**Background**

Car body repairers cut panel edges, rusted exhaust pipes and seized bolts, often with one hand and in a tight space. They need a hand-held, air-driven cut-off tool for 75 mm abrasive discs that runs from the workshop's air line.

**Goals**

- At least 200 W at the disc with 6.3 bar at the inlet.
- A free speed near 20,000 rpm, and never above the disc's rated 25,000 rpm.
- No more than 400 L/min of free air.
- Starting takes two separate movements. A fall, or a 100 N squeeze alone, must not start the tool. This protection returns by itself on release.
- No more than 20 N at the fingers to keep it running.
- The user can lower the speed, and the setting stays.
- Spent air leaves away from the work and the face, and the hand stays comfortable as the air chills the tool.

**Constraints**

- Discs: 75 mm, 10 mm bore, 1 to 1.6 mm thick, changed with ordinary hand tools. They are clamped over at least a quarter of their diameter.
- A guard covers half the disc, on the side of the user's face. A 150 N push on its rim must not turn it.
- Length up to 230 mm, width up to 95 mm, grip up to 55 mm across (without the hand control), mass up to 1.1 kg without hose.
- Air inlet: G1/4 female, ISO 228. The hose may drag sideways on it with 200 N.
- The user presses the disc into the work with up to 40 N.
- Surroundings: grit, sparks, oil and oil-mist air.
- Volume: 20,000 a year. Factory cost: no more than 45 euros.

The designer's answer:

**What turns the disc, and how fast**

At 20,000 rpm the rim of a 75 mm disc runs at 79 m/s, a normal cutting speed. A motor that runs at that speed itself needs no gears. I put disc, motor and inlet on one axis. An angle head would keep the knuckles further from a broad panel, but it adds a bevel pair, its bearings and its grease, all at 20,000 rpm. The 45 euros rule that out. I accept the poorer reach and come back to it at the end.

The motor is a vane motor: a 21 mm rotor with four vanes in a 24 mm bore, 36 mm long and 1.44 mm off centre. It sweeps about 7 cm³ a turn, so full pressure gives, averaged over a turn, at most 630,000 Pa × 7×10⁻⁶ m³ / 2π = 0.7 N m. I use that as the torque load. I estimate about 250 W near 8,000 rpm. A 20 mm bore scaled in proportion at the same length sweeps 0.69 times as much, which brings the estimate to about 175 W, too little.

A vane motor speeds up until something stops it. A governor would hold the speed better, but it is a small, fast mechanism that the cost doesn't allow. Instead the air enters through a 2.4 mm port in the rear plate, fed by a 4 mm passage. The port also caps consumption: even a perfect nozzle of that size passes 0.0404 × 4.52×10⁻⁶ × 730,000 / √293 = 0.0078 kg/s, or 390 L/min. My estimate of free speed is 18,300 to 22,000 rpm, depending on vane friction. Nobody may open that port out.

**Carrying the cut**

The 40 N acts 56 mm in front of the front bearing's centre, and the bearings stand 48 mm apart. The front one carries 40 × (56 + 48) / 48 = 87 N and the rear one 47 N. A 6000 in front and a 696 behind take this easily. The front bearing also locates the rotor. A spacer behind it sets 0.05 mm of running gap at each end. It is ground in eleven lengths and picked for each motor, because one length could not absorb the spread of the bearings and plates.

The spindle screws onto the rotor's nose and is centred on a ground pilot. The disc sits on a 9.96 mm spigot between 20 mm flanges; a quarter of 75 mm is 18.75 mm. The flanges are hollowed by 1.2 mm, so with a 1 mm disc the spigot's last 0.6 mm has somewhere to go. A 14 mm spanner and a 4 mm key change the disc.

**A housing that fits in the hand**

The plates and cylinder fill a 32 mm bore. About 3 mm of metal round them makes 38 mm, and a sleeve brings the grip to 47 mm at its middle and 50 mm at the front flare. The housing is die-cast aluminium, A380. In steel, even a plain 38/32 mm tube 106 mm long weighs 180 g more, which would put the tool at 1.15 kg. Casting also gives the exhaust passages and the feed beside the bore, which is too deep for a sensible drill. The bores and threads are then machined.

The sleeve is glass-filled nylon with soft pads moulded on, and it keeps the palm off the cold casting. It slides on from behind against a turned shoulder. A rubber ring between it and the exhaust sleeve takes up the length tolerances of both.

Spent air runs back outside the cylinder, past both sides of the valve, through felt and out round the inlet. Side outlets would be shorter, but they would blow under the hand.

**The throttle and the squeeze that must not start it**

The valve stands upright across the axis. Bush, stem and regulator together are about 52 mm tall; laid along the axis they would add over 30 mm and pass the 230 mm limit. The stem's O-ring seals on a cone in a brass bush. Air holds it shut with about 28 N (0.63 MPa on a 7.5 mm circle) and the spring adds 7 N. The lever meets the stem about 16 mm along its length from the pivot, at a slant that raises the force to about 36 N, so fingers 50 mm out need 36 × 16 / 50 = 12 N, plus about 1 N for the lever's own spring.

The regulator is a hollow brass plug above the valve. Turning it moves its port away from the inlet drilling. Its O-ring holds the setting, and a dog-point screw stops it from blowing out.

No spring can resist a 100 N squeeze and also yield at 20 N, so the lever needs a lock. A folding latch stands as a prop between lever and grip. With it upright the lever stops after about 3 degrees, and it needs 5 to touch the stem. A finger folds the latch, and the lever can then swing 12.7 degrees and lift the stem about 2.1 mm. On release the lever opens past the point where the prop just fits, so the latch springs up with about 2 mm to spare. The lever is 2 mm S355, case hardened; the latch is 1 mm DC01. Both come from progressive dies. The holes for the latch's pin lie close to the lever's bends, so they are pierced after bending.

**Keeping the guard where it belongs**

150 N on the guard's 42.5 mm rim is 6.4 N m. A clamp band would let the user turn the guard, but it would have to hold that by friction, in oil. I screw the guard to a steel cap whose two dogs sit in notches of the housing. At about 19 mm radius each dog carries 170 N. Inside the cap, a lock ring tightened to 20 N m clamps the motor with 20 / (0.2 × 0.034) = 2.9 kN. Two cone-point screws through the cap bear in a vee of the ring, which draws the cap home and locks the ring.

**Making and assembling 20,000 a year**

The guard is deep drawn from 1.5 mm sheet. The motor's plates and the flanges are sintered, since each can be pressed along one axis. The rotor, cylinder and spacer are turned, hardened and ground where they run. Spindle, cap, lock ring, bush, regulator and inlet are turned from bar or tube. The exhaust sleeve comes from a plain two-plate mould. Bearings, screws, pins, O-rings, strainer and discs are bought, as the exhaust hose and its clip will be.

The motor is built as a unit and slid in from the front, followed by lock ring, cap and cap screws. The grip goes on from behind. Bush, stem, spring and regulator drop in from above. Sleeve ring, felt, exhaust sleeve and inlet close the rear, and the strainer is pressed into the inlet. Then come the lever with its latch, the guard and the disc.

**Check against the brief**

- Power: to be tested; estimate 250 W.
- Free speed: to be tested; estimate 18,300 to 22,000 rpm. The port's size is settled on the test stand at 7.3 bar, where it already passes 8.3 / 7.3 = 1.14 times the air, which could mean 25,000 rpm; a smaller port costs power. Many workshop lines reach more. Both labels are to say 6.3 bar at most, from a pressure regulator, but print can't hold a line back: the 25,000 rpm limit stays open until the inlet gets a pressure limiter.
- Air: to be tested. The port passes 390 L/min at the very most, but there is no gasket behind the rear plate, and a leak there would add to it.
- Lock against a squeeze or fall: to be tested. Starting does take two movements, as the upright latch stops the lever short of the stem. At 100 N I estimate 500 to 600 MPa in the hardened skin of a 1.5 mm lever beside the latch window, with little in hand. So the lever is 2 mm thick, for 600 × (1.5 / 2)² = 340 MPa; that costs about 7 g. Bare S355 yields at 355 MPa, so the parts list must still call for the hardening.
- Lock returns by itself: met as drawn, with about 2 mm of room, but an error at the lever's heel stop counts six times at the latch, so that height must hold within 2 / 6 = 0.3 mm.
- Holding force: met, about 13 N to open the valve with the fingers 50 mm from the pivot, and less once it is open, against the 20 N allowed.
- Speed setting: adjustable; whether it stays under vibration is to be tested. The regulator has no end stops.
- Exhaust direction: met for the work, since the air leaves rearward round the inlet. With the tool held at head height and its tail toward the user, it can reach the face. For that work the exhaust sleeve has a plain 40 mm spigot, and a 1 m hose with its clip is to come in the box, though the parts list lacks both so far. The hose slides over the air hose and leads the spent air off behind the user; its back pressure belongs in the power test. Comfort in the cold: to be tested.
- Discs, clamping and tools: met, 1 to 1.6 mm, 20 mm flanges, spanner and key.
- Guard: met for cover (180 degrees) and for turning, since 170 N on 7.7 mm² of notch is 22 MPa and A380 yields near 160 MPa; how far its sheet bends is to be tested.
- Size: met, 205.5 mm long, 85 mm wide, grip 50.2 mm at most, over the flare's seam; the limits are 230, 95 and 55 mm.
- Mass: met, 0.97 kg against 1.1 kg.
- Inlet: met for the thread, G1/4. A 200 N drag at its mouth gives about 49 MPa at the thread relief, but its strength isn't shown until the coupling's length, the notch and the tightening are added to the sum.
- Feed force of 40 N: met, 87 N on the front bearing and 47 N on the rear one, which are rated for about 4.6 and 1.2 kN.
- Grit, sparks and oil: to be tested, the sparks on the pads and sleeve. Amid grit nobody can count on a clean air line, so a strainer of 0.25 mm mesh sits in the inlet, behind the port's thread. The air passes it at about 16 m/s, for which I estimate a loss of less than 0.1 bar while it is clean. Finer grit still gets through, and the mesh must be brushed out when it clogs.
- Cost: not costed; every piece must be quoted and the sum held against the 45 euros. The direct drive, the port in place of a governor, and the cast, sintered and stamped pieces serve it.

Some weak spots remain. The open half of the disc faces the lever. Squeezed, the lever reaches about 34 mm below the axis and the disc 37.5 mm, so on a broad panel the user must come in from an edge or roll the tool aside. Rolling takes the guard away from the face, so the cap has five tapped holes for the guard's three screws, and the guard can be screwed on 60 degrees round, either way. Its ring covers the two holes that stay free. The graded spacer will still leave a few motors slightly outside 0.03 to 0.06 mm of end gap; those need another rotor or cylinder. The lever's bends are tight, at 0.8 times the thickness, and need strip of a forming grade. The valve's O-ring must be tried above line pressure, to show that the air can't strip it from the stem.

The 2.4 mm port in the model that follows is a first size, not the final one. It must be settled on the test stand before you release the tool.

design.py (build123d, millimetres) builds the pieces and their assembly, and ends with product, the parts list, where each made piece names the folder of its shop programs. Its other words: bodies: what moves as one, the first standing still; joins: how the copies of a body hold; joints: a tree, each at 0 in the pose drawn; after: joints that move first; holds_by: the pair that keeps a setting, or hand, or load; stops: copies that meet at the end of a range; followers: pushed along until they touch; springs: their two ends; order: each copy with the way it comes from, and how far; show: about six seconds of the product at work; stands: false if it is held, hung or bolted down; yearly: how many are made in a year; spec: the ratings, loads, sizes and flows of such a product. Part 1 of 2:

FILE: design.py
"""Straight pneumatic cut-off tool: vane motor, 75 mm disc, lock-off lever, rear exhaust."""
from functools import cache
from math import asin, atan2, cos, degrees, radians, sin, sqrt, tan

from build123d import *

# x runs along the axis from the housing's front face to the inlet. Turned outlines are (x, diameter), front to back.
AXIS_HEIGHT = 50.5

# Disc and its clamp
DISC_D, DISC_BORE, DISC_T, DISC_X = 75, 10, 1.6, -44  # standard cut-off disc 75 x 1.6 x 10
FLANGE_D, FLANGE_T, FLANGE_RELIEF_D, FLANGE_RELIEF = 20, 5, 14, 1.2  # the relief lets discs from 0.8 thick clamp
OUTER_FLANGE_HOLE, INNER_FLANGE_HOLE = 6.2, 10.1
MOTOR_X, SPIGOT_L, SPINDLE_D = 9, FLANGE_T + DISC_T, 16
SPINDLE_X = DISC_X + SPIGOT_L
SPINDLE_L = MOTOR_X - SPINDLE_X
SPINDLE_AF, FLATS_X, FLATS_L = 14, 4, 8  # for a 14 mm spanner
SPINDLE = [(-SPIGOT_L, 9.4), (0.3 - SPIGOT_L, 9.96), (0, 9.96), (0, 15.2), (0.4, SPINDLE_D),
           (SPINDLE_L - 0.8, SPINDLE_D), (SPINDLE_L, 14.4)]  # the spigot centres the disc's 10 mm bore
DISC_THREAD, DISC_THREAD_L, DISC_HOLE_L = 6, 15, 19  # M6
ROTOR_THREAD, ROTOR_PITCH, ROTOR_CORE, ROTOR_THREAD_L, ROTOR_HOLE_L = 9.525, 1.058, 8.5, 22, 25  # 3/8-24 UNF
REGISTER_D, REGISTER_L = 10, 7  # centres the spindle on the rotor's ground pilot

# Guard, from the face that lies on the cap; its section is (x, radius, corner)
GUARD_T, GUARD_RING_D = 1.5, 41
GUARD_LIP_R, GUARD_HOLE = 25, 18
GUARD = [(-41, GUARD_LIP_R, 0), (-41, 42.5, 4.5), (-21, 42.5, 5), (-21, 30.5, 3), (0, 24, 4.5), (0, GUARD_HOLE / 2, 0)]
GUARD_PCD, GUARD_SCREW, GUARD_SCREW_HOLE, GUARD_SCREWS, GUARD_TAP_L, GUARD_CORE_L = 33, 4, 4.5, (30, 90, 150), 7.7, 9.8
GUARD_TAPS = (*GUARD_SCREWS, 210, 330)  # the cap's two more let the guard be screwed on 60 degrees round, either way

# Cap: two dogs key it and the guard to the housing, and two cone-point screws draw it home and lock the lock ring
CAP_D, CAP_L, CAP_GROOVES, CAP_GROOVE_W, CAP_GROOVE_D = 42, 12, (0.8, 2.2, 3.6), 0.6, 41
CAP_BORE, DOG_BORE, DOG_W, DOG_L = 26, 35, 8, 2.5
CAP = [(0, CAP_D - 0.6), (0.3, CAP_D), (CAP_L - 0.4, CAP_D), (CAP_L, CAP_D - 0.8), (CAP_L + DOG_L, CAP_D - 0.8)]
CAP_SCREW, CAP_SCREW_X, CAP_SCREWS = 5, 7.5, (112, 292)
CONE_POINT = [(0, 1.25), (1.875, CAP_SCREW), (8, CAP_SCREW)]  # ISO 4027 M5 x 8

# Lock ring, from the housing's front face; the screws' points bear on the front flank of its vee
NOSE_THREAD, NOSE_PITCH, NOSE_RELIEF_D, NOSE_D = 34, 1, 34.4, CAP_BORE - 0.08
LOCK_RING = [(-11.5, 25), (-11, NOSE_D), (0.5, NOSE_D), (0.5, 32.6), (1.2, NOSE_THREAD), (7.8, NOSE_THREAD), (MOTOR_X, 31.6)]
LOCK_BORE, LOCK_RELIEF_D, LOCK_RELIEF_X, LOCK_AF, LOCK_FLATS_L = 17, 22, 8, 22, 3  # for a 22 mm spanner; the flats leave 2 mm of full ring to back the vee
VEE_ROOT_D, VEE_ROOT_W, VEE_DRAW = 22.5, 1, 0.3
VEE_X = CAP_SCREW_X - CAP_L + VEE_DRAW
CAP_SCREW_TIP = (VEE_ROOT_D + CONE_POINT[0][1] - VEE_ROOT_W) / 2 + VEE_DRAW

# Vane motor; angles are about its axis from +y, with the sealing line at 270
MOTOR_BORE, MOTOR_D, MOTOR_TURN = 32, 31.98, 45
FRONT_BEARING, REAR_BEARING = (10, 15.1, 26, 8), (6, 8.9, 15, 5)  # 6000 and 696: bore, inner ring, outside, width
PLATE_WEB, PLATE_RELIEF, FRONT_RELIEF_D, REAR_RELIEF_D, FRONT_HOLE, REAR_HOLE = 3, 0.5, 22, 11.5, 12.7, 6.5
BEARING_PROUD, BEARING_FLOAT = 0.3, 0.4  # the lock ring clamps the front bearing, and the rear one floats
FRONT_PLATE_L, REAR_PLATE_L, REAR_WEB = FRONT_BEARING[3] + PLATE_WEB, REAR_BEARING[3] + PLATE_WEB, PLATE_WEB - BEARING_FLOAT
CYLINDER_L, CYLINDER_BORE, ECCENTRIC, END_GAP = 36, 24, 1.44, 0.05  # sweeps 7 cm3 a turn
CYLINDER_X = MOTOR_X + FRONT_PLATE_L
FLOOR_X = CYLINDER_X + CYLINDER_L + REAR_PLATE_L
FEED_R, FEED_D, FEED_ANGLE = 12, 4, 270 - MOTOR_TURN
SCALLOP_R, SCALLOP_W, SCALLOP_SPAN, SCALLOP_L = 11.5, 5, (200, 240), 12
METER_D = 2.4  # the rear plate's port is to hold the free speed to about 20,000 rpm at 6.3 bar; a first size, to be settled on the test stand
KICK_R, KICK_ANGLE, KICK_W, KICK_DEPTH = 7.6, 170, 2, 0.8  # leads air under the vanes
CHANNEL_R, CHANNEL_W, CHANNEL_SPAN, CHANNEL_L = 14, 10, 50, 28  # exhaust channel outside the cylinder
GALLERY_R, GALLERY_SPAN = 9.5, (-50, 135)  # behind the rear plate's web, it leads the exhaust to both passages
VENT_XS, VENT_W, VENT_Y = (13, 20, 27), 4, 8.5  # exhaust slots
DOWEL_D, DOWEL_L, DOWEL_R, DOWEL_PLAY_D, DOWEL_DEPTH, DOWEL_SEAT = 2.5, 16, 13.25, 3, 5.5, 3.3  # the pin's free ends are 2.9 across
DOWEL_ANGLE = 270 + MOTOR_TURN  # in the housing, where a dog's notch marks it for the fitter
ROTOR_D, ROTOR_L, ROTOR_NOSE, ROTOR_NECK, ROTOR_TAIL = 21, CYLINDER_L - 2 * END_GAP, -31, (-19, -17, 8.1), 43.8
PILOT_D, PILOT_END, FRONT_JOURNAL, REAR_JOURNAL = REGISTER_D - 0.01, -10.8, 10.005, 6.005
SPACER_D, SPACER_BORE, SPACER_CHAMFER, SPACER_L = 12.4, 10.04, 0.4, PLATE_WEB + END_GAP  # ground in 11 lengths 0.02 apart, and picked for each motor to share the end gaps evenly
VANES, SLOT_W, SLOT_ROOT, SAW_D, VANE_L, VANE_T, VANE_H = 4, 1.6, 3.35, 100, ROTOR_L - 0.1, 1.5, 6.9

# Housing
LAND_D, LAND_L, BODY_D, BODY_END, TAIL_D, TAIL_X, TAIL_END, BOSS_END = 41.5, 12.5, (38.8, 37.1), 106, 36.2, 104, 112, 119
KEY_W, KEY_END, HOUSING_THREAD_L, HOUSING_RELIEF_END = 6, 17.5, 8, 10.5
TAIL_GROOVE_X, TAIL_GROOVE_D, SEAL_GROOVE_W, SEAL_CORD = 108, 34.1, 2, 1.5
GRIP_SEAT, RING_ROOM = (LAND_L, 1, 38.6), (TAIL_X, 2.5, TAIL_GROOVE_D)  # grooves: one faces the grip's shoulder, the sleeve ring bulges into the other
STOCK, PASSAGE_X, WEB_END, RING_X, PASSAGE_FLOOR, PASSAGE_ROOF = 0.5, 67, 89, 103, -6, 8.3
LUG_HALF, LUG_TOP, POCKET_X, CLEVIS_X, CLEVIS_HALF = 8.9, -9.5, (69.3, 100), (86, 99), 4.2
INLET_THREAD, INLET_PITCH, INLET_THREAD_L, INLET_HOLE_L, AIR_D = 14, 1.5, 27, 30, 6.5
FRONT_CORE = [(-STOCK, 32), (HOUSING_RELIEF_END, 31.5), (FLOOR_X - STOCK, 30.2), (FLOOR_X - STOCK, 12), (FLOOR_X + 3.5, 11.4)]
HORSESHOE = [(FLOOR_X - 1, 27.7), (PASSAGE_X, 27.4)]  # too narrow for the locating pin, which stands on the ledge round it
MOTOR_ROOM = [(HOUSING_RELIEF_END, 32.9), (HOUSING_RELIEF_END + 1, MOTOR_BORE), (FLOOR_X - 2, MOTOR_BORE), (FLOOR_X - 1, 32.5), (FLOOR_X, 32.5)]
NOTCH = [(-1, DOG_W / 2 + 0.2, 0), (DOG_L + 0.6, DOG_W / 2 + 0.05, 0.5)]  # half of a notch for the cap's dogs
# The feed and the locating pin's seat lie too deep beside the bore's wall for a drill: pins on the motor's core cast them to size
FEED_CORE, DOWEL_CORE = [(FLOOR_X - 1, FEED_D + 0.5), (FLOOR_X + 10.5, FEED_D)], [(FLOOR_X - 1, 3.6), (FLOOR_X + DOWEL_SEAT, 3.3)]
BOSS = [(WEB_END - 1, 20), (BOSS_END + STOCK, 18.4)]
INLET_CORE = [(83, 5.5), (88, 5.8), (89, 10.3), (BOSS_END + STOCK, 12)]

# Throttle valve and regulator stand upright; their x is the height above the tool's axis
# Air runs from the inlet into the hollow regulator, down past the seat and forward to the rear plate
VALVE_X, STEM_D = 78, 3.96
REGULATOR_BORE, VALVE_FLOOR, BUSH_BORE, SEAT_Z, LIFT = 14, -6, 11, -4.6, 2.2
FREE_PLAY = 0.8  # between the armed lever and the stem, so that the latch stops the lever before the valve opens
# The bush slides in by hand, sealed above and below its ring groove, so that it feeds the motor at any angle
# Its seat is stepped, so that the lower O-ring passes the feed hole without touching it
NOSE_BORE, STEP_Z, STEP_END, BUSH_LEAD_IN = 10, -14.1, -14.97, (0.6, 11.7)
BUSH_NOSE, BUSH_D, BUSH_NOSE_D = -25.6, BUSH_BORE - 0.06, NOSE_BORE - 0.06
RING_GROOVE, BUSH_PORT_D = (-FEED_R - FEED_D / 2, FEED_D, 8), 3
BUSH = [(BUSH_NOSE, 6.6), (BUSH_NOSE + 1.2, 9), (-18.6, 9), (-17.8, BUSH_NOSE_D), (-FEED_R, BUSH_NOSE_D), (-FEED_R, BUSH_D), (VALVE_FLOOR, BUSH_D),
        (VALVE_FLOOR, 13.4), (SEAT_Z, 13.4)]
NOSE_GROOVE, BUSH_GROOVE = (-17, SEAL_GROOVE_W, 7.6), (-9.2, SEAL_GROOVE_W, 8.6)
BUSH_INSIDE = [(BUSH_NOSE, 4), (-14.9, 4), (-14, 5), (-14, 6.2), (SEAT_Z - 1.9, 6.2), (SEAT_Z, 10)]
HEAD_Z, HEAD_T, VALVE_RING, RING_SEAT_D, RING_LIP_D = SEAT_Z - 0.2, 1.75, (3.5, 2), 3.7, 5.8  # the lip reaches past the middle of the O-ring's cord, so that the air can't strip it off
STEM_RING, STEM_GROOVE, STEM_NECK = (2.2, 1), (-19.4, 1.4, 2.3), (-14, 6, 3)  # grooves are (x, width, root diameter)
COUNTERBORE, COUNTERBORE_Z, LEAD_IN_Z = 15, 9.4, 8.5  # lets the O-ring pass the screw's hole
REGULATOR_D, COLLAR_D, REGULATOR_GROOVE, RETAINER_GROOVE = 13.92, 14.85, (5.5, SEAL_GROOVE_W, 11.6), (11.2, 2.6, 10.4)
REGULATOR = [(SEAT_Z + 0.3, 13.4), (SEAT_Z + 0.6, REGULATOR_D), (10, REGULATOR_D), (10, COLLAR_D), (19.3, COLLAR_D), (19.3, 16), (20.8, 16)]
REGULATOR_INSIDE = [(REGULATOR[0][0], 11.5), (4, 11.5), (4, 7), (11.4, 7)]
REGULATOR_PORT, SLIT_W, SLIT_FLOOR, SLIT_ANGLE = 4.5, 1, 5, 45  # the slit beside the port spreads the speeds over a quarter turn
DOME_TOP, DRIVER_W, DRIVER_DEPTH, DRIVER_ANGLE, DOT_D, DOT_R, DOT_Z = 23, 1, 1.8, 35, 1, 5.5, 21.3
RETAINER_D, RETAINER_Z, RETAINER_END, RETAINER_RIB = 4, 12.5, 93.7, 7  # the screw ends flush with its rib
DOG_POINT = [(0, 2.5), (2, 2.5), (2, 3.1), (2.5, RETAINER_D), (10, RETAINER_D)]  # ISO 4028 M4 x 10
SPRING_D, SPRING_WIRE, SPRING_COILS, SPRING_FREE = 6.2, 0.7, 7, 18
SPRING_L = REGULATOR_INSIDE[-1][0] - HEAD_Z - HEAD_T

# Grip: sleeve, pads and labels; side views are (x, z, corner)
FLARE = [(0, 23.2), (4, 25), (9, 25)]
NECK_X, NECK_R, CROWN_R = 19.5, 22.1, 23.6
SCOOP, SCOOP_OFFSET = [(7, 26.1), (15.4, 21.5), (21, 22.4)], 4
SEAM_W, SEAM_H = 0.3, 0.1
SLEEVE_RING, REBATE = (36, 3), [(BODY_END - 1.85, 42), (BODY_END, 42.1)]  # a rubber ring, squeezed 22%, takes up both sleeves' lengths
SLEEVE_BORE = [(0, 42), (LAND_L, 41.7), (LAND_L, 39.1), (REBATE[0][0], 37.4)]
PROP_LAND, HEEL_LAND, LAND_HALF = (35, 56), (96.5, 100.5), 4.5  # nylon that rises through the lower pad for latch and lever
SPRING_SLOT, SPRING_SLOT_HALF = (86.2, 94.6), 3.6
PAD_T, PAD_GROOVE, PAD_GROOVE_W, TEXTURE = 1.4, 1.4, 0.6, 0.35
PAD = [(19.8, 26, 0), (23, 18, 4), (57, 11, 40), (101.5, 11, 5), (103, 26, 0)]
LOWER_FIELD = [*PAD[:3], (80, 11, 5), (82, 26, 0)]
CELL_PITCH, CELL_AF, CELL_ROW, CELL_ROWS = 4.15, 3.4, 8.8, 5
REGULATOR_WELL, BUSH_HOLE = 19, 10
EAR_WINDOW, BRIDGE_HALF = [(81, -26, 0), (83, -12.3, 3), (99.5, -12.3, 3), (100, -26, 0)], 8.1
LABEL_X, LABEL_L, LABEL_W, LABEL_R, LABEL_T, LABEL_SEAT, LABEL_LEAN = 77, 46, 14.5, 22.6, 0.3, 22.65, 1.35

# Exhaust sleeve, from its front face; its sections are (x, radius, corner), a rib is (x, radius, width) at each end
EXHAUST_X, EXHAUST_L, SHOULDER_X = BODY_END + 0.5, 37, 23
EXHAUST_WALL, EXHAUST_HOLE = 2.2, 17.2
EXHAUST = [(0, 22.6, 0), (4, 22.5, 1), (7, 20.2, 3), (SHOULDER_X, 19.9, 1), (SHOULDER_X, 13.6, 0.5), (EXHAUST_L, 12.3, 1)]  # in front of the shoulder, a spigot for a 40 mm exhaust hose
EXHAUST_INSIDE = [(0, 18.7, 0), (1, 18.3, 0), (SHOULDER_X - EXHAUST_WALL, 17.8, 0.5), (SHOULDER_X - EXHAUST_WALL, 11.4, 1), (EXHAUST_L - EXHAUST_WALL, 10.3, 0.8),
                  (EXHAUST_L - EXHAUST_WALL, EXHAUST_HOLE / 2 + 0.05, 0), (EXHAUST_L, EXHAUST_HOLE / 2, 0)]
RIBS, RIB = 6, ((22, 15.4, 6), (35.8, 13.1, 4))
OUTLET_R, OUTLET_W, OUTLET_SPAN = 15.8, 2.8, 24
MUFFLER_D, MUFFLER_BORE, MUFFLER_T, PLENUM, PLENUM_RIB = 35.4, 16.5, 6, 2.5, 1.4  # ribs keep the felt off the outlets

# Inlet bushing, from the underside of its hexagon; the port is G1/4 to ISO 228
HEX_AF, HEX_L = 19, 9
STRAINER_X, STRAINER_L, STRAINER_D, STRAINER_BORE, STRAINER_MESH = -10, 3, 10, 8.4, 0.4  # pressed in behind the port's thread
PORT_D, PORT_PITCH, PORT_CORE, PORT_L, PORT_HOLE_L = 13.157, 1.337, 11.8, 12, 15
INLET_THREAD_X, INLET_SEAT, SHANK_D = (-49, -27), BOSS_END - EXHAUST_X - EXHAUST_L, 17  # it seats on the housing's boss
INLET = [(INLET_THREAD_X[0], 12), (INLET_THREAD_X[0] + 1, INLET_THREAD), (INLET_THREAD_X[1], INLET_THREAD), (INLET_THREAD_X[1], 11.8),
         (INLET_SEAT, 11.8), (INLET_SEAT, SHANK_D - 0.4), (INLET_SEAT + 0.2, SHANK_D), (0, SHANK_D), (0, 21), (HEX_L - 1.5, 21), (HEX_L, 18)]

# Lever, from its pivot; it runs forward as straights and bends (radius of the upper face, angle)
PIVOT_X, PIVOT_Z, PIVOT_SEAT, PIVOT_HOLE = 91, -14, 2.98, 3.2  # a 3 mm dowel is pressed into the housing's lugs
ARMED_SLOPE, OVERTRAVEL = 19, 2.5  # the lever opens this far past where its latch stands upright, so that the prop swings up 2 mm clear of the grip
LEVER_SLOPE, LEVER_SWING = ARMED_SLOPE + OVERTRAVEL, 10.2 + OVERTRAVEL
LEVER_T, LEVER_HALF, LEVER_BEND, LEVER_DROP, HEEL = 2, 8, 1.6, 11, 4.5
BOW_X, BOW, FLAT_L, CURL = -18, (160, 9), 26.5, (12, 14)
EAR = [(-8.3, 0, 0), (-8.3, 1.4, 0), (-6, 3.7, 3), (-6, LEVER_DROP + 3.3, 3.3), (HEEL, LEVER_DROP + 3.3, 3.3), (HEEL, 0, 0)]
LATCH_S, LATCH_RISE, LATCH_PIN_D, LATCH_HOLE, PIN_L = 11.5, 2.8, 2.5, 3, 24  # the spring pin opens to 2.9 between the tabs
TAB = [(-3.8, 0, 0), (-3.8, 1.5, 0), (-2.2, 5.5, 2), (1.4, 5.5, 2), (4.6, 1.5, 0), (4.6, 0, 0)]
WINDOW, WINDOW_HALF, WINDOW_R = (-12.5, 2.4), 3.4, 0.4
# The return spring holds the lever's heel on its land with 40 N mm; its tips are (x, z) from the pivot
RETURN_D, RETURN_WIRE, RETURN_PITCH, RETURN_TURNS, RETURN_PRELOAD = 4.4, 0.8, 0.85, 6, 50
RETURN_TIPS = Vector(-6.5, 0.26 - LEVER_DROP).rotate(Axis.Z, LEVER_SLOPE), Vector(-3.8, LUG_TOP - PIVOT_Z - 0.36)

# Latch, along its web from the pivot toward the grip
LATCH_T, LATCH_HALF, LATCH_BEND, LATCH_WEB, LATCH_FOLD, PROP_L = 1, 2, 0.6, 2.5, 82, 12
CHEEK_EDGE = LATCH_WEB + LATCH_RISE  # it swells round the pin's hole, behind the lever's tabs
CHEEK = [(-11, 0, 0), (-11, 0.7, 0), (-13.3, 2.6, 2), (-9.6, 7.5, 2.5), (-5.4, 7.5, 1.6), (-5.4, CHEEK_EDGE, 0.5), (-2.1, CHEEK_EDGE, 0.5),
         (0, CHEEK_EDGE + 1.2, 3), (2.2, CHEEK_EDGE - 0.1, 0.5), (3.8, CHEEK_EDGE - 0.13, 1), (PROP_L, 2.7, 0.5), (PROP_L, 0, 0)]
# Its double torsion spring holds it upright with 23 N mm: a coil beside each cheek, legs on the lever, a bridge behind the prop
COIL_D, COIL_WIRE, COIL_PITCH, COIL_TURNS, COIL_PRELOAD = 4.7, 0.6, 0.64, 6, 50
COIL_TIPS, BRIDGE_Y, BRIDGE_R = (Vector(8, COIL_WIRE / 2 - LATCH_RISE).rotate(Axis.Z, ARMED_SLOPE - BOW[1]), Vector(2.05, 7.5)), 3.5, 1.2

# Where the lever's flats and the latch lie
BOW_END = Pos(BOW_X, 0, BOW[0] - LEVER_DROP) * Rot(0, BOW[1], 0) * Pos(0, 0, -BOW[0])
LATCH_SEAT = BOW_END * Pos(-LATCH_S, 0, 0)
CURL_START = BOW_END * Pos(-FLAT_L, 0, 0)
TIP = CURL_START * Pos(0, 0, -CURL[0]) * Rot(0, -CURL[1], 0) * Pos(0, 0, CURL[0])
HEEL_Z = PIVOT_Z + HEEL * sin(radians(LEVER_SLOPE)) - LEVER_DROP * cos(radians(LEVER_SLOPE))
STEM_TIP = FREE_PLAY + PIVOT_Z + (VALVE_X - PIVOT_X) * tan(radians(ARMED_SLOPE)) - (LEVER_DROP - STEM_D / 2) / cos(radians(ARMED_SLOPE))

STEM = [(STEM_TIP, STEM_D), (HEAD_Z - 3, STEM_D), (HEAD_Z - 2.4, RING_LIP_D), (HEAD_Z - 2, RING_LIP_D), (HEAD_Z - 2, RING_SEAT_D), (HEAD_Z, RING_SEAT_D),
        (HEAD_Z, 9), (HEAD_Z + HEAD_T, 9), (HEAD_Z + HEAD_T, 4.5), (HEAD_Z + 4, 4.5)]
CUT = Mode.SUBTRACT


def polar(r, angle):
    return r * cos(radians(angle)), r * sin(radians(angle))


def turned(outline):
    """A solid of revolution about X."""
    with BuildPart() as body:
        with BuildSketch():
            Polygon((outline[0][0], 0), *[(x, d / 2) for x, d in outline], (outline[-1][0], 0), align=None)
        revolve(axis=Axis.X)
    return body.part


def rod(d, x0, x1):
    return turned([(x0, d), (x1, d)])


def drilled(d, mouth, end):
    """A hole along X that ends in a drill's point."""
    return turned([(mouth, d), (end, d), (end + (0.3 if end > mouth else -0.3) * d, 0.01)])


def grooves(*rings):
    """What turned grooves (x, width, root diameter) take away."""
    with BuildPart() as cut:
        with BuildSketch():
            for x, width, d in rings:
                with Locations((x, d / 2)):
                    Rectangle(width, 4, align=Align.MIN)
        revolve(axis=Axis.X)
    return cut.part


def rounded(corners):
    """A face through (u, v, corner radius)."""
    with BuildSketch() as sketch:
        with BuildLine():
            FilletPolyline(*[c[:2] for c in corners], radius=[c[2] for c in corners], close=True)
        make_face()
    return sketch.sketch

def across(side_view, half=30):
    """A side view drawn out along Y."""
    with BuildPart() as prism:
        with BuildSketch(Plane.XZ):
            add(side_view)
        extrude(amount=half, both=True)
    return prism.part


def channel(side_view, half, t, bend):
    """Sheet folded to a U along X, inside half wide, the upper face of its floor at z = 0, cut to a side view."""
    with BuildPart() as folded:
        with BuildSketch(Plane.YZ):
            with Locations((0, 20)):
                RectangleRounded(2 * (half + t), 40 + 2 * t, bend + t)
                RectangleRounded(2 * half, 40, bend, mode=CUT)
        extrude(amount=20, both=True)
        add(across(rounded([(x, z or -2 * t, r) for x, z, r in side_view])), mode=Mode.INTERSECT)
    return folded.part


def make_disc():
    with BuildPart() as disc:
        add(rod(DISC_D, 0, DISC_T))
        add(rod(DISC_BORE, 0, DISC_T), mode=CUT)
    return disc.part


def flange(hole):
    """It bears on the disc with its rim, at x = 0."""
    with BuildPart() as washer:
        add(rod(FLANGE_D, 0, FLANGE_T))
        add(turned([(0, FLANGE_RELIEF_D), (FLANGE_RELIEF, FLANGE_RELIEF_D - 1), (FLANGE_RELIEF, hole), (FLANGE_T, hole)]), mode=CUT)
    return washer.part


def make_inner_flange():
    return flange(INNER_FLANGE_HOLE)


def make_outer_flange():
    """Both faces are relieved, so that it clamps either way round."""
    with BuildPart() as washer:
        add(flange(OUTER_FLANGE_HOLE))
        add(mirror(flange(OUTER_FLANGE_HOLE), Plane.YZ.offset(FLANGE_T / 2), mode=Mode.PRIVATE), mode=Mode.INTERSECT)
    return washer.part


def make_spindle():
    with BuildPart() as spindle:
        add(turned(SPINDLE))
        add(drilled(DISC_THREAD, -SPIGOT_L, DISC_THREAD_L - SPIGOT_L), mode=CUT)
        add(drilled(DISC_THREAD - 1, -SPIGOT_L, DISC_HOLE_L - SPIGOT_L), mode=CUT)
        add(rod(ROTOR_THREAD, SPINDLE_L - ROTOR_THREAD_L, SPINDLE_L), mode=CUT)
        add(drilled(ROTOR_CORE, SPINDLE_L, SPINDLE_L - ROTOR_HOLE_L), mode=CUT)
        add(rod(REGISTER_D, SPINDLE_L - REGISTER_L, SPINDLE_L), mode=CUT)
        with Locations(*[(FLATS_X + FLATS_L / 2, 0, side * (SPINDLE_AF / 2 + 1)) for side in (1, -1)]):
            Box(FLATS_L, SPINDLE_D, 2, mode=CUT)
    return spindle.part


def guard_section():
    with BuildSketch() as section:
        with BuildLine():
            FilletPolyline(*[c[:2] for c in GUARD], radius=[c[2] for c in GUARD[1:-1]])
            offset(amount=GUARD_T, side=Side.RIGHT)
        make_face()
    return section.sketch


def make_guard():
    with BuildPart() as guard:
        with BuildSketch():
            add(guard_section())
        revolve(axis=Axis.X, revolution_arc=180)
        with BuildSketch(Plane.YZ):
            Circle(GUARD_RING_D / 2)
            Circle(GUARD_HOLE / 2, mode=CUT)
            Rectangle(GUARD_RING_D, GUARD_RING_D, align=(Align.CENTER, Align.MIN), mode=CUT)
        extrude(amount=-GUARD_T)
        with BuildSketch(Plane.YZ):
            with Locations(*[polar(GUARD_PCD / 2, a) for a in GUARD_SCREWS]):
                Circle(GUARD_SCREW_HOLE / 2)
        extrude(amount=-GUARD_T, mode=CUT)
    return guard.part


def make_cap():
    with BuildPart() as cap:
        add(turned(CAP))
        add(turned([(0, CAP_BORE), (CAP_L, CAP_BORE), (CAP_L, DOG_BORE), (CAP_L + DOG_L, DOG_BORE)]), mode=CUT)
        add(grooves(*[(x, CAP_GROOVE_W, CAP_GROOVE_D) for x in CAP_GROOVES]), mode=CUT)
        with BuildSketch(Plane.YZ.offset(CAP_L)):
            Circle(CAP_D / 2 + 1)
            Rectangle(2 * CAP_D, DOG_W, DOWEL_ANGLE, mode=CUT)
        extrude(amount=DOG_L, mode=CUT)
        with Locations(*[(0, *polar(GUARD_PCD / 2, a)) for a in GUARD_TAPS]):
            add(rod(GUARD_SCREW, 0, GUARD_TAP_L), mode=CUT)
            add(drilled(GUARD_SCREW - 0.7, 0, GUARD_CORE_L), mode=CUT)
        with Locations(Pos(CAP_SCREW_X, 0, 0) * Rot(CAP_SCREWS[0] - 90, 0, 0)):
            Cylinder(CAP_SCREW / 2, CAP_D + 1, mode=CUT)
    return cap.part


def make_lock_ring():
    with BuildPart() as ring:
        add(turned(LOCK_RING))
        add(rod(LOCK_BORE, LOCK_RING[0][0], MOTOR_X), mode=CUT)
        add(rod(LOCK_RELIEF_D, LOCK_RELIEF_X, MOTOR_X), mode=CUT)
        with BuildSketch():
            with Locations((VEE_X, VEE_ROOT_D / 2)):
                Trapezoid(VEE_ROOT_W + 4, 2, 45, rotation=180, align=(Align.CENTER, Align.MAX))
        revolve(axis=Axis.X, mode=CUT)
        with Locations(*[(LOCK_RING[0][0], 0, side * (LOCK_AF / 2 + 2)) for side in (1, -1)]):
            Box(2 * LOCK_FLATS_L, NOSE_D, 4, mode=CUT)
    return ring.part


def make_front_plate(stock=0):
    """stock: what is left on the faces that are ground."""
    pocket, width = FRONT_BEARING[2] - 2 * stock, FRONT_BEARING[3]
    with BuildPart() as plate:
        add(rod(MOTOR_D + 2 * stock, BEARING_PROUD, FRONT_PLATE_L + stock))
        add(turned([(0, pocket), (width - stock, pocket), (width - stock, FRONT_RELIEF_D), (width + PLATE_RELIEF, FRONT_RELIEF_D - 1),
                    (width + PLATE_RELIEF, FRONT_HOLE), (FRONT_PLATE_L + stock, FRONT_HOLE)]), mode=CUT)
    return plate.part


def exhaust_channel():
    with BuildSketch() as sketch:
        with BuildLine(mode=Mode.PRIVATE) as path:
            CenterArc((0, ECCENTRIC), CHANNEL_R + CHANNEL_W / 2, -CHANNEL_SPAN, 2 * CHANNEL_SPAN)
        SlotArc(path.wire(), CHANNEL_W)
    return sketch.sketch


def exhaust_gallery():
    with BuildSketch() as sketch:
        with BuildLine(mode=Mode.PRIVATE) as path:
            CenterArc((0, 0), GALLERY_R + CHANNEL_W / 2, GALLERY_SPAN[0], GALLERY_SPAN[1] - GALLERY_SPAN[0])
        SlotArc(path.wire(), CHANNEL_W)
    return sketch.sketch


def make_rear_plate(stock=0):
    pocket, feed, kick = REAR_BEARING[2] - 2 * stock, Vector(polar(FEED_R, FEED_ANGLE)), Vector(polar(KICK_R, KICK_ANGLE))
    with BuildPart() as plate:
        with BuildSketch(Plane.YZ.offset(-stock)):
            Circle(MOTOR_D / 2 + stock)
            add(exhaust_channel(), mode=CUT)
            with Locations(feed):
                Circle(METER_D / 2, mode=CUT)
            with Locations((0, -DOWEL_R)):
                Circle(DOWEL_D / 2, mode=CUT)
        extrude(amount=REAR_PLATE_L + 2 * stock)
        with BuildSketch(Plane.YZ.offset(REAR_WEB)):
            add(exhaust_gallery())
        extrude(amount=REAR_PLATE_L, mode=CUT)
        add(turned([(-stock, REAR_HOLE), (REAR_WEB - PLATE_RELIEF, REAR_HOLE), (REAR_WEB - PLATE_RELIEF, REAR_RELIEF_D - 1),
                    (REAR_WEB, REAR_RELIEF_D), (REAR_WEB, pocket), (REAR_PLATE_L + stock, pocket)]), mode=CUT)
        with BuildSketch(Plane.YZ.offset(KICK_DEPTH)):
            SlotCenterPoint((feed + kick) / 2, kick, KICK_W)
        extrude(amount=-KICK_DEPTH - stock, taper=-10, mode=CUT)
    return plate.part


def make_cylinder():
    with BuildPart() as cylinder:
        with BuildSketch(Plane.YZ):
            Circle(MOTOR_D / 2)
            with Locations((0, ECCENTRIC)):
                Circle(CYLINDER_BORE / 2, mode=CUT)
        extrude(amount=CYLINDER_L)
        with BuildSketch(Plane.YZ.offset(CYLINDER_L)):
            add(exhaust_channel())
        extrude(amount=-CHANNEL_L, mode=CUT)
        with BuildSketch(Plane.YZ.offset(CYLINDER_L)):
            with BuildLine(mode=Mode.PRIVATE) as path:
                CenterArc((0, 0), SCALLOP_R, SCALLOP_SPAN[0], SCALLOP_SPAN[1] - SCALLOP_SPAN[0])
            SlotArc(path.wire(), SCALLOP_W)
        extrude(amount=-SCALLOP_L, mode=CUT)
        with Locations(*[(x, VENT_Y + 5, 0) for x in VENT_XS]):
            Box(VENT_W, 10, MOTOR_D, mode=CUT)
        with Locations((0, 0, -DOWEL_R)):
            add(drilled(DOWEL_PLAY_D, CYLINDER_L, CYLINDER_L - DOWEL_DEPTH), mode=CUT)
    return cylinder.part


ROTOR = [(ROTOR_NOSE, ROTOR_NECK[2]), (ROTOR_NOSE + 0.7, ROTOR_THREAD), (ROTOR_NECK[0], ROTOR_THREAD), (ROTOR_NECK[0], ROTOR_NECK[2]), ROTOR_NECK[1:],
         (ROTOR_NECK[1], PILOT_D), (PILOT_END, PILOT_D), (PILOT_END + 0.2, FRONT_JOURNAL), (0, FRONT_JOURNAL), (0, ROTOR_D), (ROTOR_L, ROTOR_D),
         (ROTOR_L, REAR_JOURNAL), (ROTOR_TAIL - 0.5, REAR_JOURNAL), (ROTOR_TAIL, 5.4)]


def make_rotor():
    with BuildPart() as rotor:
        add(turned(ROTOR))
        with Locations(*[Rot(360 / VANES * k, 0, 0) * Pos(ROTOR_L / 2, SLOT_ROOT + SAW_D / 2, 0) for k in range(VANES)]):
            Cylinder(SAW_D / 2, SLOT_W, mode=CUT)
    return rotor.part


def make_vane():
    """Its sliding edge lies on the X axis."""
    with BuildPart() as vane:
        with BuildSketch():
            Rectangle(VANE_L, 2 * VANE_H, align=(Align.CENTER, Align.MAX))
            with Locations((0, SAW_D / 2 - VANE_H)):
                Circle(SAW_D / 2, mode=Mode.INTERSECT)
        extrude(amount=VANE_T / 2, both=True)
    return vane.part


def vane_reach(angle):
    """How far from the rotor's axis a vane at that angle meets the cylinder."""
    aside, along = polar(ECCENTRIC, angle)
    return along + sqrt((CYLINDER_BORE / 2) ** 2 - (VANE_T / 2 + abs(aside)) ** 2) - 0.02


def make_spacer():
    """Its chamfer clears the corner of the rotor's journal."""
    with BuildPart() as spacer:
        add(rod(SPACER_D, 0, SPACER_L))
        add(turned([(0, SPACER_BORE), (SPACER_L - SPACER_CHAMFER, SPACER_BORE), (SPACER_L, SPACER_BORE + 2 * SPACER_CHAMFER)]), mode=CUT)
    return spacer.part


def keys(end, width, d):
    """The two lugs that keep the sleeve from turning on the housing."""
    with BuildPart() as lugs:
        add(turned([(LAND_L - 1, d), (end, d - 0.2), (end + 0.3, d - 4)]))
        add(across(rounded([(0, -width / 2 - 0.3, 0), (20, 0.1 - width / 2, 0), (20, width / 2 - 0.1, 0), (0, width / 2 + 0.3, 0)])), mode=Mode.INTERSECT)
    return lugs.part


def exhaust_core():
    """The room round the inlet boss, and the two passages beside the valve."""
    with BuildPart() as core:
        add(turned([(PASSAGE_X, 29), (TAIL_END, 30.8)]))
        add(turned(BOSS), mode=CUT)
        with BuildSketch():
            Polygon((PASSAGE_X, -10.6), (WEB_END, -10.2), (WEB_END, 10.2), (PASSAGE_X, 10.6), align=None)
        extrude(amount=20, both=True, mode=CUT)
        add(across(rounded([(PASSAGE_X, -20, 0), (RING_X, -20, 0), (RING_X, PASSAGE_FLOOR - 0.7, 0), (PASSAGE_X, PASSAGE_FLOOR, 0)])), mode=CUT)
        add(across(rounded([(PASSAGE_X, 20, 0), (WEB_END, 20, 0), (WEB_END, PASSAGE_ROOF + 0.5, 0), (PASSAGE_X, PASSAGE_ROOF, 0)])), mode=CUT)
        fillet([e for e in core.edges() if e.bounding_box().size.X > 10 and abs(e.center().Z) > 1], 0.8)
        with BuildSketch():  # the rib for the regulator's screw
            add(rounded([(WEB_END - 1, -RETAINER_RIB / 2 - 0.3, 0), (RETAINER_END, -RETAINER_RIB / 2, 0.8),
                         (RETAINER_END, RETAINER_RIB / 2, 0.8), (WEB_END - 1, RETAINER_RIB / 2 + 0.3, 0)]))
        extrude(amount=20, mode=CUT)
    return core.part


def valve_core():
    """The regulator's bore as cast."""
    return Pos(VALVE_X, 0, 0) * Rot(0, -90, 0) * turned([(VALVE_FLOOR + STOCK, 12), (22, 13.2)])


def motor_core():
    """The motor's room as cast, with a horseshoe in its floor that leads the exhaust to both passages."""
    with BuildPart() as core:
        add(turned(HORSESHOE))
        add(turned([(FLOOR_X - 1, 18.5), (PASSAGE_X, 19)]), mode=CUT)
        add(across(rounded([(FLOOR_X - 1, -20, 0), (PASSAGE_X, -20, 0), (PASSAGE_X, PASSAGE_FLOOR - 0.2, 0), (FLOOR_X - 1, PASSAGE_FLOOR - 0.5, 0)])), mode=CUT)
        add(turned(FRONT_CORE))
        add(across(rounded([*NOTCH, *[(x, -z, r) for x, z, r in NOTCH[::-1]]]), LAND_D / 2 + 1), rotation=(DOWEL_ANGLE, 0, 0))
        with Locations((0, 0, -FEED_R)):
            add(turned(FEED_CORE))
        with Locations((0, *polar(DOWEL_R, DOWEL_ANGLE))):
            add(turned(DOWEL_CORE))
    return core.part


def lug_pockets():
    """Room for the lever's ears, and the gap between the two lugs that carry its pin."""
    with BuildPart() as pockets:
        with BuildSketch(Plane.XY.offset(LUG_TOP)):
            with Locations(*[(sum(POCKET_X) / 2, side * (LUG_HALF + 10.3)) for side in (1, -1)]):
                RectangleRounded(POCKET_X[1] - POCKET_X[0], 20, 2)
            with Locations((sum(CLEVIS_X) / 2, 0)):
                RectangleRounded(CLEVIS_X[1] - CLEVIS_X[0], 2 * CLEVIS_HALF, 2)
        extrude(amount=-10, taper=-2)
        fillet(pockets.edges().group_by(Axis.Z)[-1], 0.8)
    return pockets.part


@cache
def housing_casting():
    with BuildPart() as casting:
        add(turned([(-STOCK, LAND_D + STOCK), (LAND_L + 0.3, LAND_D + STOCK), (LAND_L + 0.7, BODY_D[0]), (BODY_END, BODY_D[1]), (TAIL_END, BODY_D[1] - 0.1)]))
        add(keys(KEY_END, KEY_W, LAND_D - 0.1))
        add(exhaust_core(), mode=CUT)
        add(turned(BOSS))
        add(motor_core(), mode=CUT)
        add(turned(INLET_CORE), mode=CUT)
        add(lug_pockets(), mode=CUT)
        add(valve_core(), mode=CUT)
        with Locations((VALVE_X, 0, VALVE_FLOOR + STOCK)):
            Cone(4.7, 4.3, 15, align=(Align.CENTER, Align.CENTER, Align.MAX), mode=CUT)
    return casting.part


def make_housing():
    with BuildPart() as housing:
        add(housing_casting())
        add(turned([(-1, 50), (0, 50), (0, NOSE_THREAD), (HOUSING_THREAD_L, NOSE_THREAD), (HOUSING_THREAD_L, NOSE_RELIEF_D),
                    (HOUSING_RELIEF_END, NOSE_RELIEF_D), *MOTOR_ROOM]), mode=CUT)
        add(grooves((0, KEY_END, LAND_D), (TAIL_X, 10, TAIL_D), (TAIL_GROOVE_X, SEAL_GROOVE_W, TAIL_GROOVE_D)), mode=CUT)
        add(grooves(GRIP_SEAT, RING_ROOM), mode=CUT)
        add(turned([(BOSS_END - INLET_THREAD_L, INLET_THREAD), (BOSS_END, INLET_THREAD), (BOSS_END, TAIL_D), (BOSS_END + 1, TAIL_D)]), mode=CUT)
        add(drilled(INLET_THREAD - INLET_PITCH, BOSS_END, BOSS_END - INLET_HOLE_L), mode=CUT)
        add(rod(AIR_D, VALVE_X, BOSS_END), mode=CUT)
        with Locations(Pos(VALVE_X, 0, 0) * Rot(0, -90, 0)):
            add(turned([(-25, NOSE_BORE), (STEP_END, NOSE_BORE), (STEP_Z, BUSH_BORE), (VALVE_FLOOR - BUSH_LEAD_IN[0], BUSH_BORE), (VALVE_FLOOR, BUSH_LEAD_IN[1]),
                        (VALVE_FLOOR, REGULATOR_BORE), (LEAD_IN_Z, REGULATOR_BORE), (COUNTERBORE_Z, COUNTERBORE), (25, COUNTERBORE)]), mode=CUT)
        with Locations((0, 0, RETAINER_Z)):
            add(rod(RETAINER_D, VALVE_X, RETAINER_END), mode=CUT)
        with Locations((PIVOT_X, 0, PIVOT_Z)):
            Cylinder(PIVOT_SEAT / 2, 40, rotation=(90, 0, 0), mode=CUT)
    return housing.part

def make_valve_bush():
    with BuildPart() as bush:
        add(turned(BUSH))
        add(turned(BUSH_INSIDE), mode=CUT)
        add(grooves(NOSE_GROOVE, RING_GROOVE, BUSH_GROOVE), mode=CUT)
        with Locations(*[Pos(-FEED_R, 0, 0) * Rot(a, 0, 0) for a in (0, 90)]):
            Cylinder(BUSH_PORT_D / 2, BUSH_BORE, mode=CUT)
    return bush.part


def make_valve_stem():
    with BuildPart() as stem:
        with BuildSketch():
            with BuildLine():
                RadiusArc((STEM_TIP - STEM_D / 2, 0), (STEM_TIP, STEM_D / 2), STEM_D / 2)
                Polyline(*[(x, d / 2) for x, d in STEM], (STEM[-1][0], 0), (STEM_TIP - STEM_D / 2, 0))
            make_face()
        revolve(axis=Axis.X)
        add(grooves(STEM_GROOVE, STEM_NECK), mode=CUT)
    return stem.part

DOME_R = ((REGULATOR[-1][1] / 2) ** 2 + (DOME_TOP - REGULATOR[-1][0]) ** 2) / (2 * (DOME_TOP - REGULATOR[-1][0]))


def make_regulator():
    with BuildPart() as regulator:
        with BuildSketch():
            with BuildLine():
                side = Polyline((DOME_TOP, 0), (REGULATOR[0][0], 0), *[(x, d / 2) for x, d in REGULATOR])
                RadiusArc(side @ 1, side @ 0, DOME_R)
            make_face()
        revolve(axis=Axis.X)
        add(grooves(REGULATOR_GROOVE, RETAINER_GROOVE), mode=CUT)
        add(turned(REGULATOR_INSIDE), mode=CUT)
        with Locations((0, 0, -5)):
            Cylinder(REGULATOR_PORT / 2, 10, mode=CUT)
        with Locations(Rot(SLIT_ANGLE, 0, 0) * Pos(0, 0, -SLIT_FLOOR - 2)):
            Box(SLIT_W, REGULATOR_D, 4, mode=CUT)
        with Locations(Pos(DOME_TOP, 0, 0) * Rot(DRIVER_ANGLE, 0, 0)):
            Box(2 * DRIVER_DEPTH, 20, DRIVER_W, mode=CUT)
        with Locations((0, -DOT_R, 0)):
            add(rod(DOT_D, DOT_Z, DOME_TOP), mode=CUT)
    return regulator.part


def make_valve_spring():
    with BuildPart() as spring:
        with BuildSketch():
            Circle(SPRING_D / 2)
            Circle(SPRING_D / 2 - SPRING_WIRE, mode=CUT)
        extrude(amount=SPRING_L)
    return spring.part


def barrel_line(under=0):
    """The grip's arc from its neck to its end, or one that lies under it."""
    return Edge.make_three_point_arc((NECK_X, NECK_R - under), ((NECK_X + BODY_END) / 2, CROWN_R - under), (BODY_END, NECK_R - under))


@cache
def skin(depth):
    """The outer layer of the grip's barrel, and the air above it."""
    with BuildPart() as layer:
        with BuildSketch():
            with BuildLine():
                add(arc := barrel_line(depth))
                Polyline(arc @ 1, (BODY_END, 30), (NECK_X, 30), arc @ 0)
            make_face()
        revolve(axis=Axis.X)
    return layer.part


def below(span, half, z=-30):
    """A rounded block on the grip's underside, down to z."""
    with BuildPart() as block:
        with BuildSketch(Plane.XY.offset(-15)):
            with Locations((sum(span) / 2, 0)):
                RectangleRounded(span[1] - span[0], 2 * half, 1.5)
        extrude(amount=z + 15)
    return block.part


@cache
def grip_body():
    with BuildPart() as grip:
        with BuildSketch():
            with BuildLine():
                add(arc := barrel_line())
                Polyline(arc @ 1, (BODY_END, 0), (0, 0), *FLARE, arc @ 0)
            make_face()
        revolve(axis=Axis.X)
        for side in (1, -1):  # finger scoops behind the flare
            with BuildSketch(Plane.XY.offset(-side * SCOOP_OFFSET)):
                Polygon(*[(x, r + SCOOP_OFFSET) for x, r in SCOOP], (SCOOP[-1][0], 35), (SCOOP[0][0], 35), align=None)
            revolve(axis=Axis((0, 0, -side * SCOOP_OFFSET), (1, 0, 0)), mode=CUT)
        with BuildSketch():  # the seam along each side
            with BuildLine():
                add(arc := barrel_line(-SEAM_H))
                Polyline(arc @ 1, (BODY_END, 0), (0, 0), *[(x, r + SEAM_H) for x, r in FLARE], arc @ 0)
            make_face()
            mirror(about=Plane.XZ)
        extrude(amount=SEAM_W / 2, both=True)
        add(below(HEEL_LAND, LAND_HALF, HEEL_Z))
    return grip.part


def pad_room(side):
    with BuildPart() as room:
        add(skin(PAD_T))
        add(across(rounded([(x, side * z, r) for x, z, r in PAD])), mode=Mode.INTERSECT)
        if side < 0:
            add([below(span, LAND_HALF) for span in (PROP_LAND, HEEL_LAND)], mode=CUT)
    return room.part


def openings(side):
    """The regulator's well above; the valve bush's hole and the windows for the lever's ears and spring below."""
    with BuildPart() as holes:
        d = REGULATOR_WELL if side > 0 else BUSH_HOLE
        with Locations(Pos(VALVE_X, 0, 20 * side) * Rot(90 - 90 * side, 0, 0)):
            Cone(d / 2 - 0.2, d / 2 + 0.2, 12)
        if side < 0:
            with Locations((0, BRIDGE_HALF + 10, 0), (0, -BRIDGE_HALF - 10, 0)):
                add(across(rounded(EAR_WINDOW), 10))
            with BuildSketch(Plane.XY.offset(-18)):
                with Locations((sum(SPRING_SLOT) / 2, 0)):
                    RectangleRounded(SPRING_SLOT[1] - SPRING_SLOT[0], 2 * SPRING_SLOT_HALF, 0.8)
            extrude(amount=-10, taper=-2)
    return holes.part


LABEL_TURNS, LABEL_PLACE = (Rot(90, 0, 0), Rot(-90, 0, 0)), Pos(LABEL_X, 0, LABEL_SEAT) * Rot(0, LABEL_LEAN, 0)


def make_label():
    """Film curved about X; its inside touches the XY plane from below."""
    with BuildPart() as label:
        with BuildSketch(Plane.YZ):
            with Locations((0, -LABEL_R)):
                Circle(LABEL_R + LABEL_T)
                Circle(LABEL_R, mode=CUT)
            Rectangle(LABEL_W, 10, mode=Mode.INTERSECT)
        extrude(amount=LABEL_L / 2, both=True)
    return label.part


def label_recess():
    with BuildPart() as recess:
        with BuildSketch(Plane(LABEL_PLACE).offset(-1.5)):
            Rectangle(LABEL_L + 0.5, LABEL_W + 0.6)
        extrude(amount=25, taper=-10)
        add(LABEL_PLACE * Pos(0, 0, -LABEL_R) * rod(2 * LABEL_R, -LABEL_L, LABEL_L), mode=CUT)
    return recess.part


def sleeve_bore():
    with BuildPart() as bore:
        add(turned(SLEEVE_BORE))
        add(keys(KEY_END + 0.3, KEY_W + 0.3, LAND_D + 0.15))
    return bore.part


@cache
def make_grip_sleeve():
    with BuildPart() as sleeve:
        add(grip_body())
        add(sleeve_bore(), mode=CUT)
        add(turned(REBATE), mode=CUT)
        for side in (1, -1):
            add(pad_room(side), mode=CUT)
            add(openings(side), mode=CUT)
        with Locations(*LABEL_TURNS):
            add(label_recess(), mode=CUT)
    return sleeve.part


def cell_places(field, side):
    """The honeycomb: staggered rows along the barrel, inside the field and clear of the hole and the latch's land."""
    arc, clear = barrel_line(), ((REGULATOR_WELL if side > 0 else BUSH_HOLE) + CELL_AF) / 2 + 0.6
    for row in range(-CELL_ROWS, CELL_ROWS + 1):
        for k in range(-14, 6):
            x, turn = VALVE_X + (k + row % 2 / 2) * CELL_PITCH, row * CELL_ROW
            r = arc.arc_center.Y + sqrt(arc.radius ** 2 - (x - arc.arc_center.X) ** 2)
            low = r * cos(radians(abs(turn) + CELL_ROW / 2))
            inside = all(field.face().is_inside((x + dx, low)) for dx in (-CELL_AF / 2, CELL_AF / 2))
            on_land = side < 0 and abs(row) < 2 and PROP_LAND[0] - CELL_AF < x < PROP_LAND[1] + CELL_AF
            if inside and not on_land and Vector(x - VALVE_X, r * sin(radians(turn))).length > clear:
                lean = degrees((x - arc.arc_center.X) / arc.radius)
                yield Rot(turn + 90 - 90 * side, 0, 0) * Pos(x, 0, r) * Rot(0, lean, 0)


def texture(side):
    """The groove round a pad's field, and the cells in it."""
    outline = rounded(PAD if side > 0 else LOWER_FIELD)
    field = offset(outline, -PAD_GROOVE - PAD_GROOVE_W)
    with BuildPart() as groove:
        add(across(offset(outline, -PAD_GROOVE) - field), rotation=(90 - 90 * side, 0, 0))
        add(skin(TEXTURE), mode=Mode.INTERSECT)
    with BuildPart() as cell:
        with BuildSketch(Plane.XY.offset(-TEXTURE)):
            RegularPolygon(CELL_AF / 2 - TEXTURE, 6, major_radius=False, rotation=30)
        extrude(amount=1.4 * TEXTURE, taper=-45)
    return [groove.part, *[place * cell.part for place in cell_places(field, side)]]


@cache
def pad(side):
    with BuildPart() as rubber:
        add(pad_room(side))
        add(grip_body(), mode=Mode.INTERSECT)
        add(openings(side), mode=CUT)
        add(texture(side), mode=CUT)
    return rubber.part


def make_upper_pad():
    return pad(1)


def make_lower_pad():
    return pad(-1)


def exhaust_shape(section):
    with BuildPart() as shape:
        with BuildSketch():
            add(rounded([(0, 0, 0), *section, (EXHAUST_L, 0, 0)]))
        revolve(axis=Axis.X)
    return shape.part


def exhaust_room():
    """The sleeve's hollow, with the ribs that the felt lies on."""
    with BuildPart() as room:
        add(exhaust_shape(EXHAUST_INSIDE))
        with BuildSketch(Plane.YZ.offset(SHOULDER_X - EXHAUST_WALL - PLENUM)):
            with PolarLocations(OUTLET_R + 0.2, RIBS, 180 / RIBS):
                Rectangle(6, PLENUM_RIB)
        extrude(amount=PLENUM, taper=-2, mode=CUT)
    return room.part


def make_exhaust_sleeve():
    with BuildPart() as rib:
        for x, r, width in RIB:
            with BuildSketch(Plane.YZ.offset(x)):
                with Locations((0, r)):
                    Trapezoid(width + 2, 2.5, 68, align=(Align.CENTER, Align.MAX))
        loft()
    with BuildPart() as sleeve:
        add(exhaust_shape(EXHAUST))
        with Locations(*[Rot(360 / RIBS * k, 0, 0) for k in range(RIBS)]):
            add(rib.part)
        add(exhaust_room(), mode=CUT)
        with BuildSketch(Plane.YZ.offset(SHOULDER_X)):
            for k in range(RIBS):
                with BuildLine(mode=Mode.PRIVATE) as path:
                    CenterArc((0, 0), OUTLET_R, 360 / RIBS * k - OUTLET_SPAN / 2, OUTLET_SPAN)
                SlotArc(path.wire(), OUTLET_W)
        extrude(amount=-EXHAUST_WALL, mode=CUT)
    return sleeve.part


def make_muffler():
    with BuildPart() as felt:
        with BuildSketch():
            Circle(MUFFLER_D / 2)
            Circle(MUFFLER_BORE / 2, mode=CUT)
        extrude(amount=MUFFLER_T)
    return felt.part


def make_inlet():
    with BuildPart() as inlet:
        with BuildSketch(Plane.YZ):
            RegularPolygon(HEX_AF / 2, 6, major_radius=False)
        extrude(amount=50, both=True)
        add(turned(INLET), mode=Mode.INTERSECT)
        add(rod(PORT_D, HEX_L - PORT_L, HEX_L), mode=CUT)
        add(drilled(PORT_CORE, HEX_L, HEX_L - PORT_HOLE_L), mode=CUT)
        add(rod(STRAINER_D, STRAINER_X, 0), mode=CUT)
        add(rod(AIR_D, INLET_THREAD_X[0], HEX_L), mode=CUT)
    return inlet.part


def make_strainer():
    """A ring with its mesh, drawn solid, on the hose's side."""
    with BuildPart() as strainer:
        add(rod(STRAINER_D, 0, STRAINER_L))
        add(rod(STRAINER_BORE, 0, STRAINER_L - STRAINER_MESH), mode=CUT)
    return strainer.part


def make_lever():
    with BuildPart() as lever:
        with BuildSketch(Plane.XZ):
            with BuildLine():
                heel = Line((HEEL, -LEVER_DROP), (BOW_X, -LEVER_DROP))
                bow = JernArc(heel @ 1, (-1, 0), BOW[0], -BOW[1])
                flat = PolarLine(bow @ 1, FLAT_L, direction=bow % 1)
                JernArc(flat @ 1, flat % 1, *CURL)
                offset(amount=LEVER_T, side=Side.LEFT)
            make_face()
        extrude(amount=LEVER_HALF, both=True)
        with BuildSketch(Plane(TIP)):
            Circle(LEVER_HALF)
            Rectangle(LEVER_HALF, 2 * LEVER_HALF, align=(Align.MIN, Align.CENTER), mode=CUT)
        extrude(amount=-LEVER_T)
        for place, side_view in ((Pos(0, 0, -LEVER_DROP), EAR), (LATCH_SEAT, TAB)):
            add(place * channel(side_view, LEVER_HALF + LEVER_BEND, LEVER_T, LEVER_BEND))
        with BuildSketch(Plane(LATCH_SEAT)):
            with Locations((sum(WINDOW) / 2, 0)):
                RectangleRounded(WINDOW[1] - WINDOW[0], 2 * WINDOW_HALF, WINDOW_R)
        extrude(amount=-LEVER_T, mode=CUT)
        Cylinder(PIVOT_HOLE / 2, 30, rotation=(90, 0, 0), mode=CUT)
        with Locations(LATCH_SEAT * Pos(0, 0, LATCH_RISE)):
            Cylinder(LATCH_PIN_D / 2, 30, rotation=(90, 0, 0), mode=CUT)
    return lever.part


def make_latch():
    with BuildPart() as latch:
        add(channel(CHEEK, LATCH_HALF, LATCH_T, LATCH_BEND))
        with Locations((0, 0, LATCH_WEB)):
            Cylinder(LATCH_HOLE / 2, 10, rotation=(90, 0, 0), mode=CUT)
    return latch.part


def winding(tips, d, turns, hand):
    """A torsion spring from tip to tip, anticlockwise if hand is 1: where its coil begins, its wrap and its legs' lengths."""
    ends = [degrees(atan2(tip.Y, tip.X)) + way * hand * (90 - degrees(asin(d / 2 / tip.length))) for tip, way in zip(tips, (1, -1))]
    return ends[0], hand * (ends[1] - ends[0]) % 360 + 360 * turns, [sqrt(tip.length ** 2 - d * d / 4) for tip in tips]
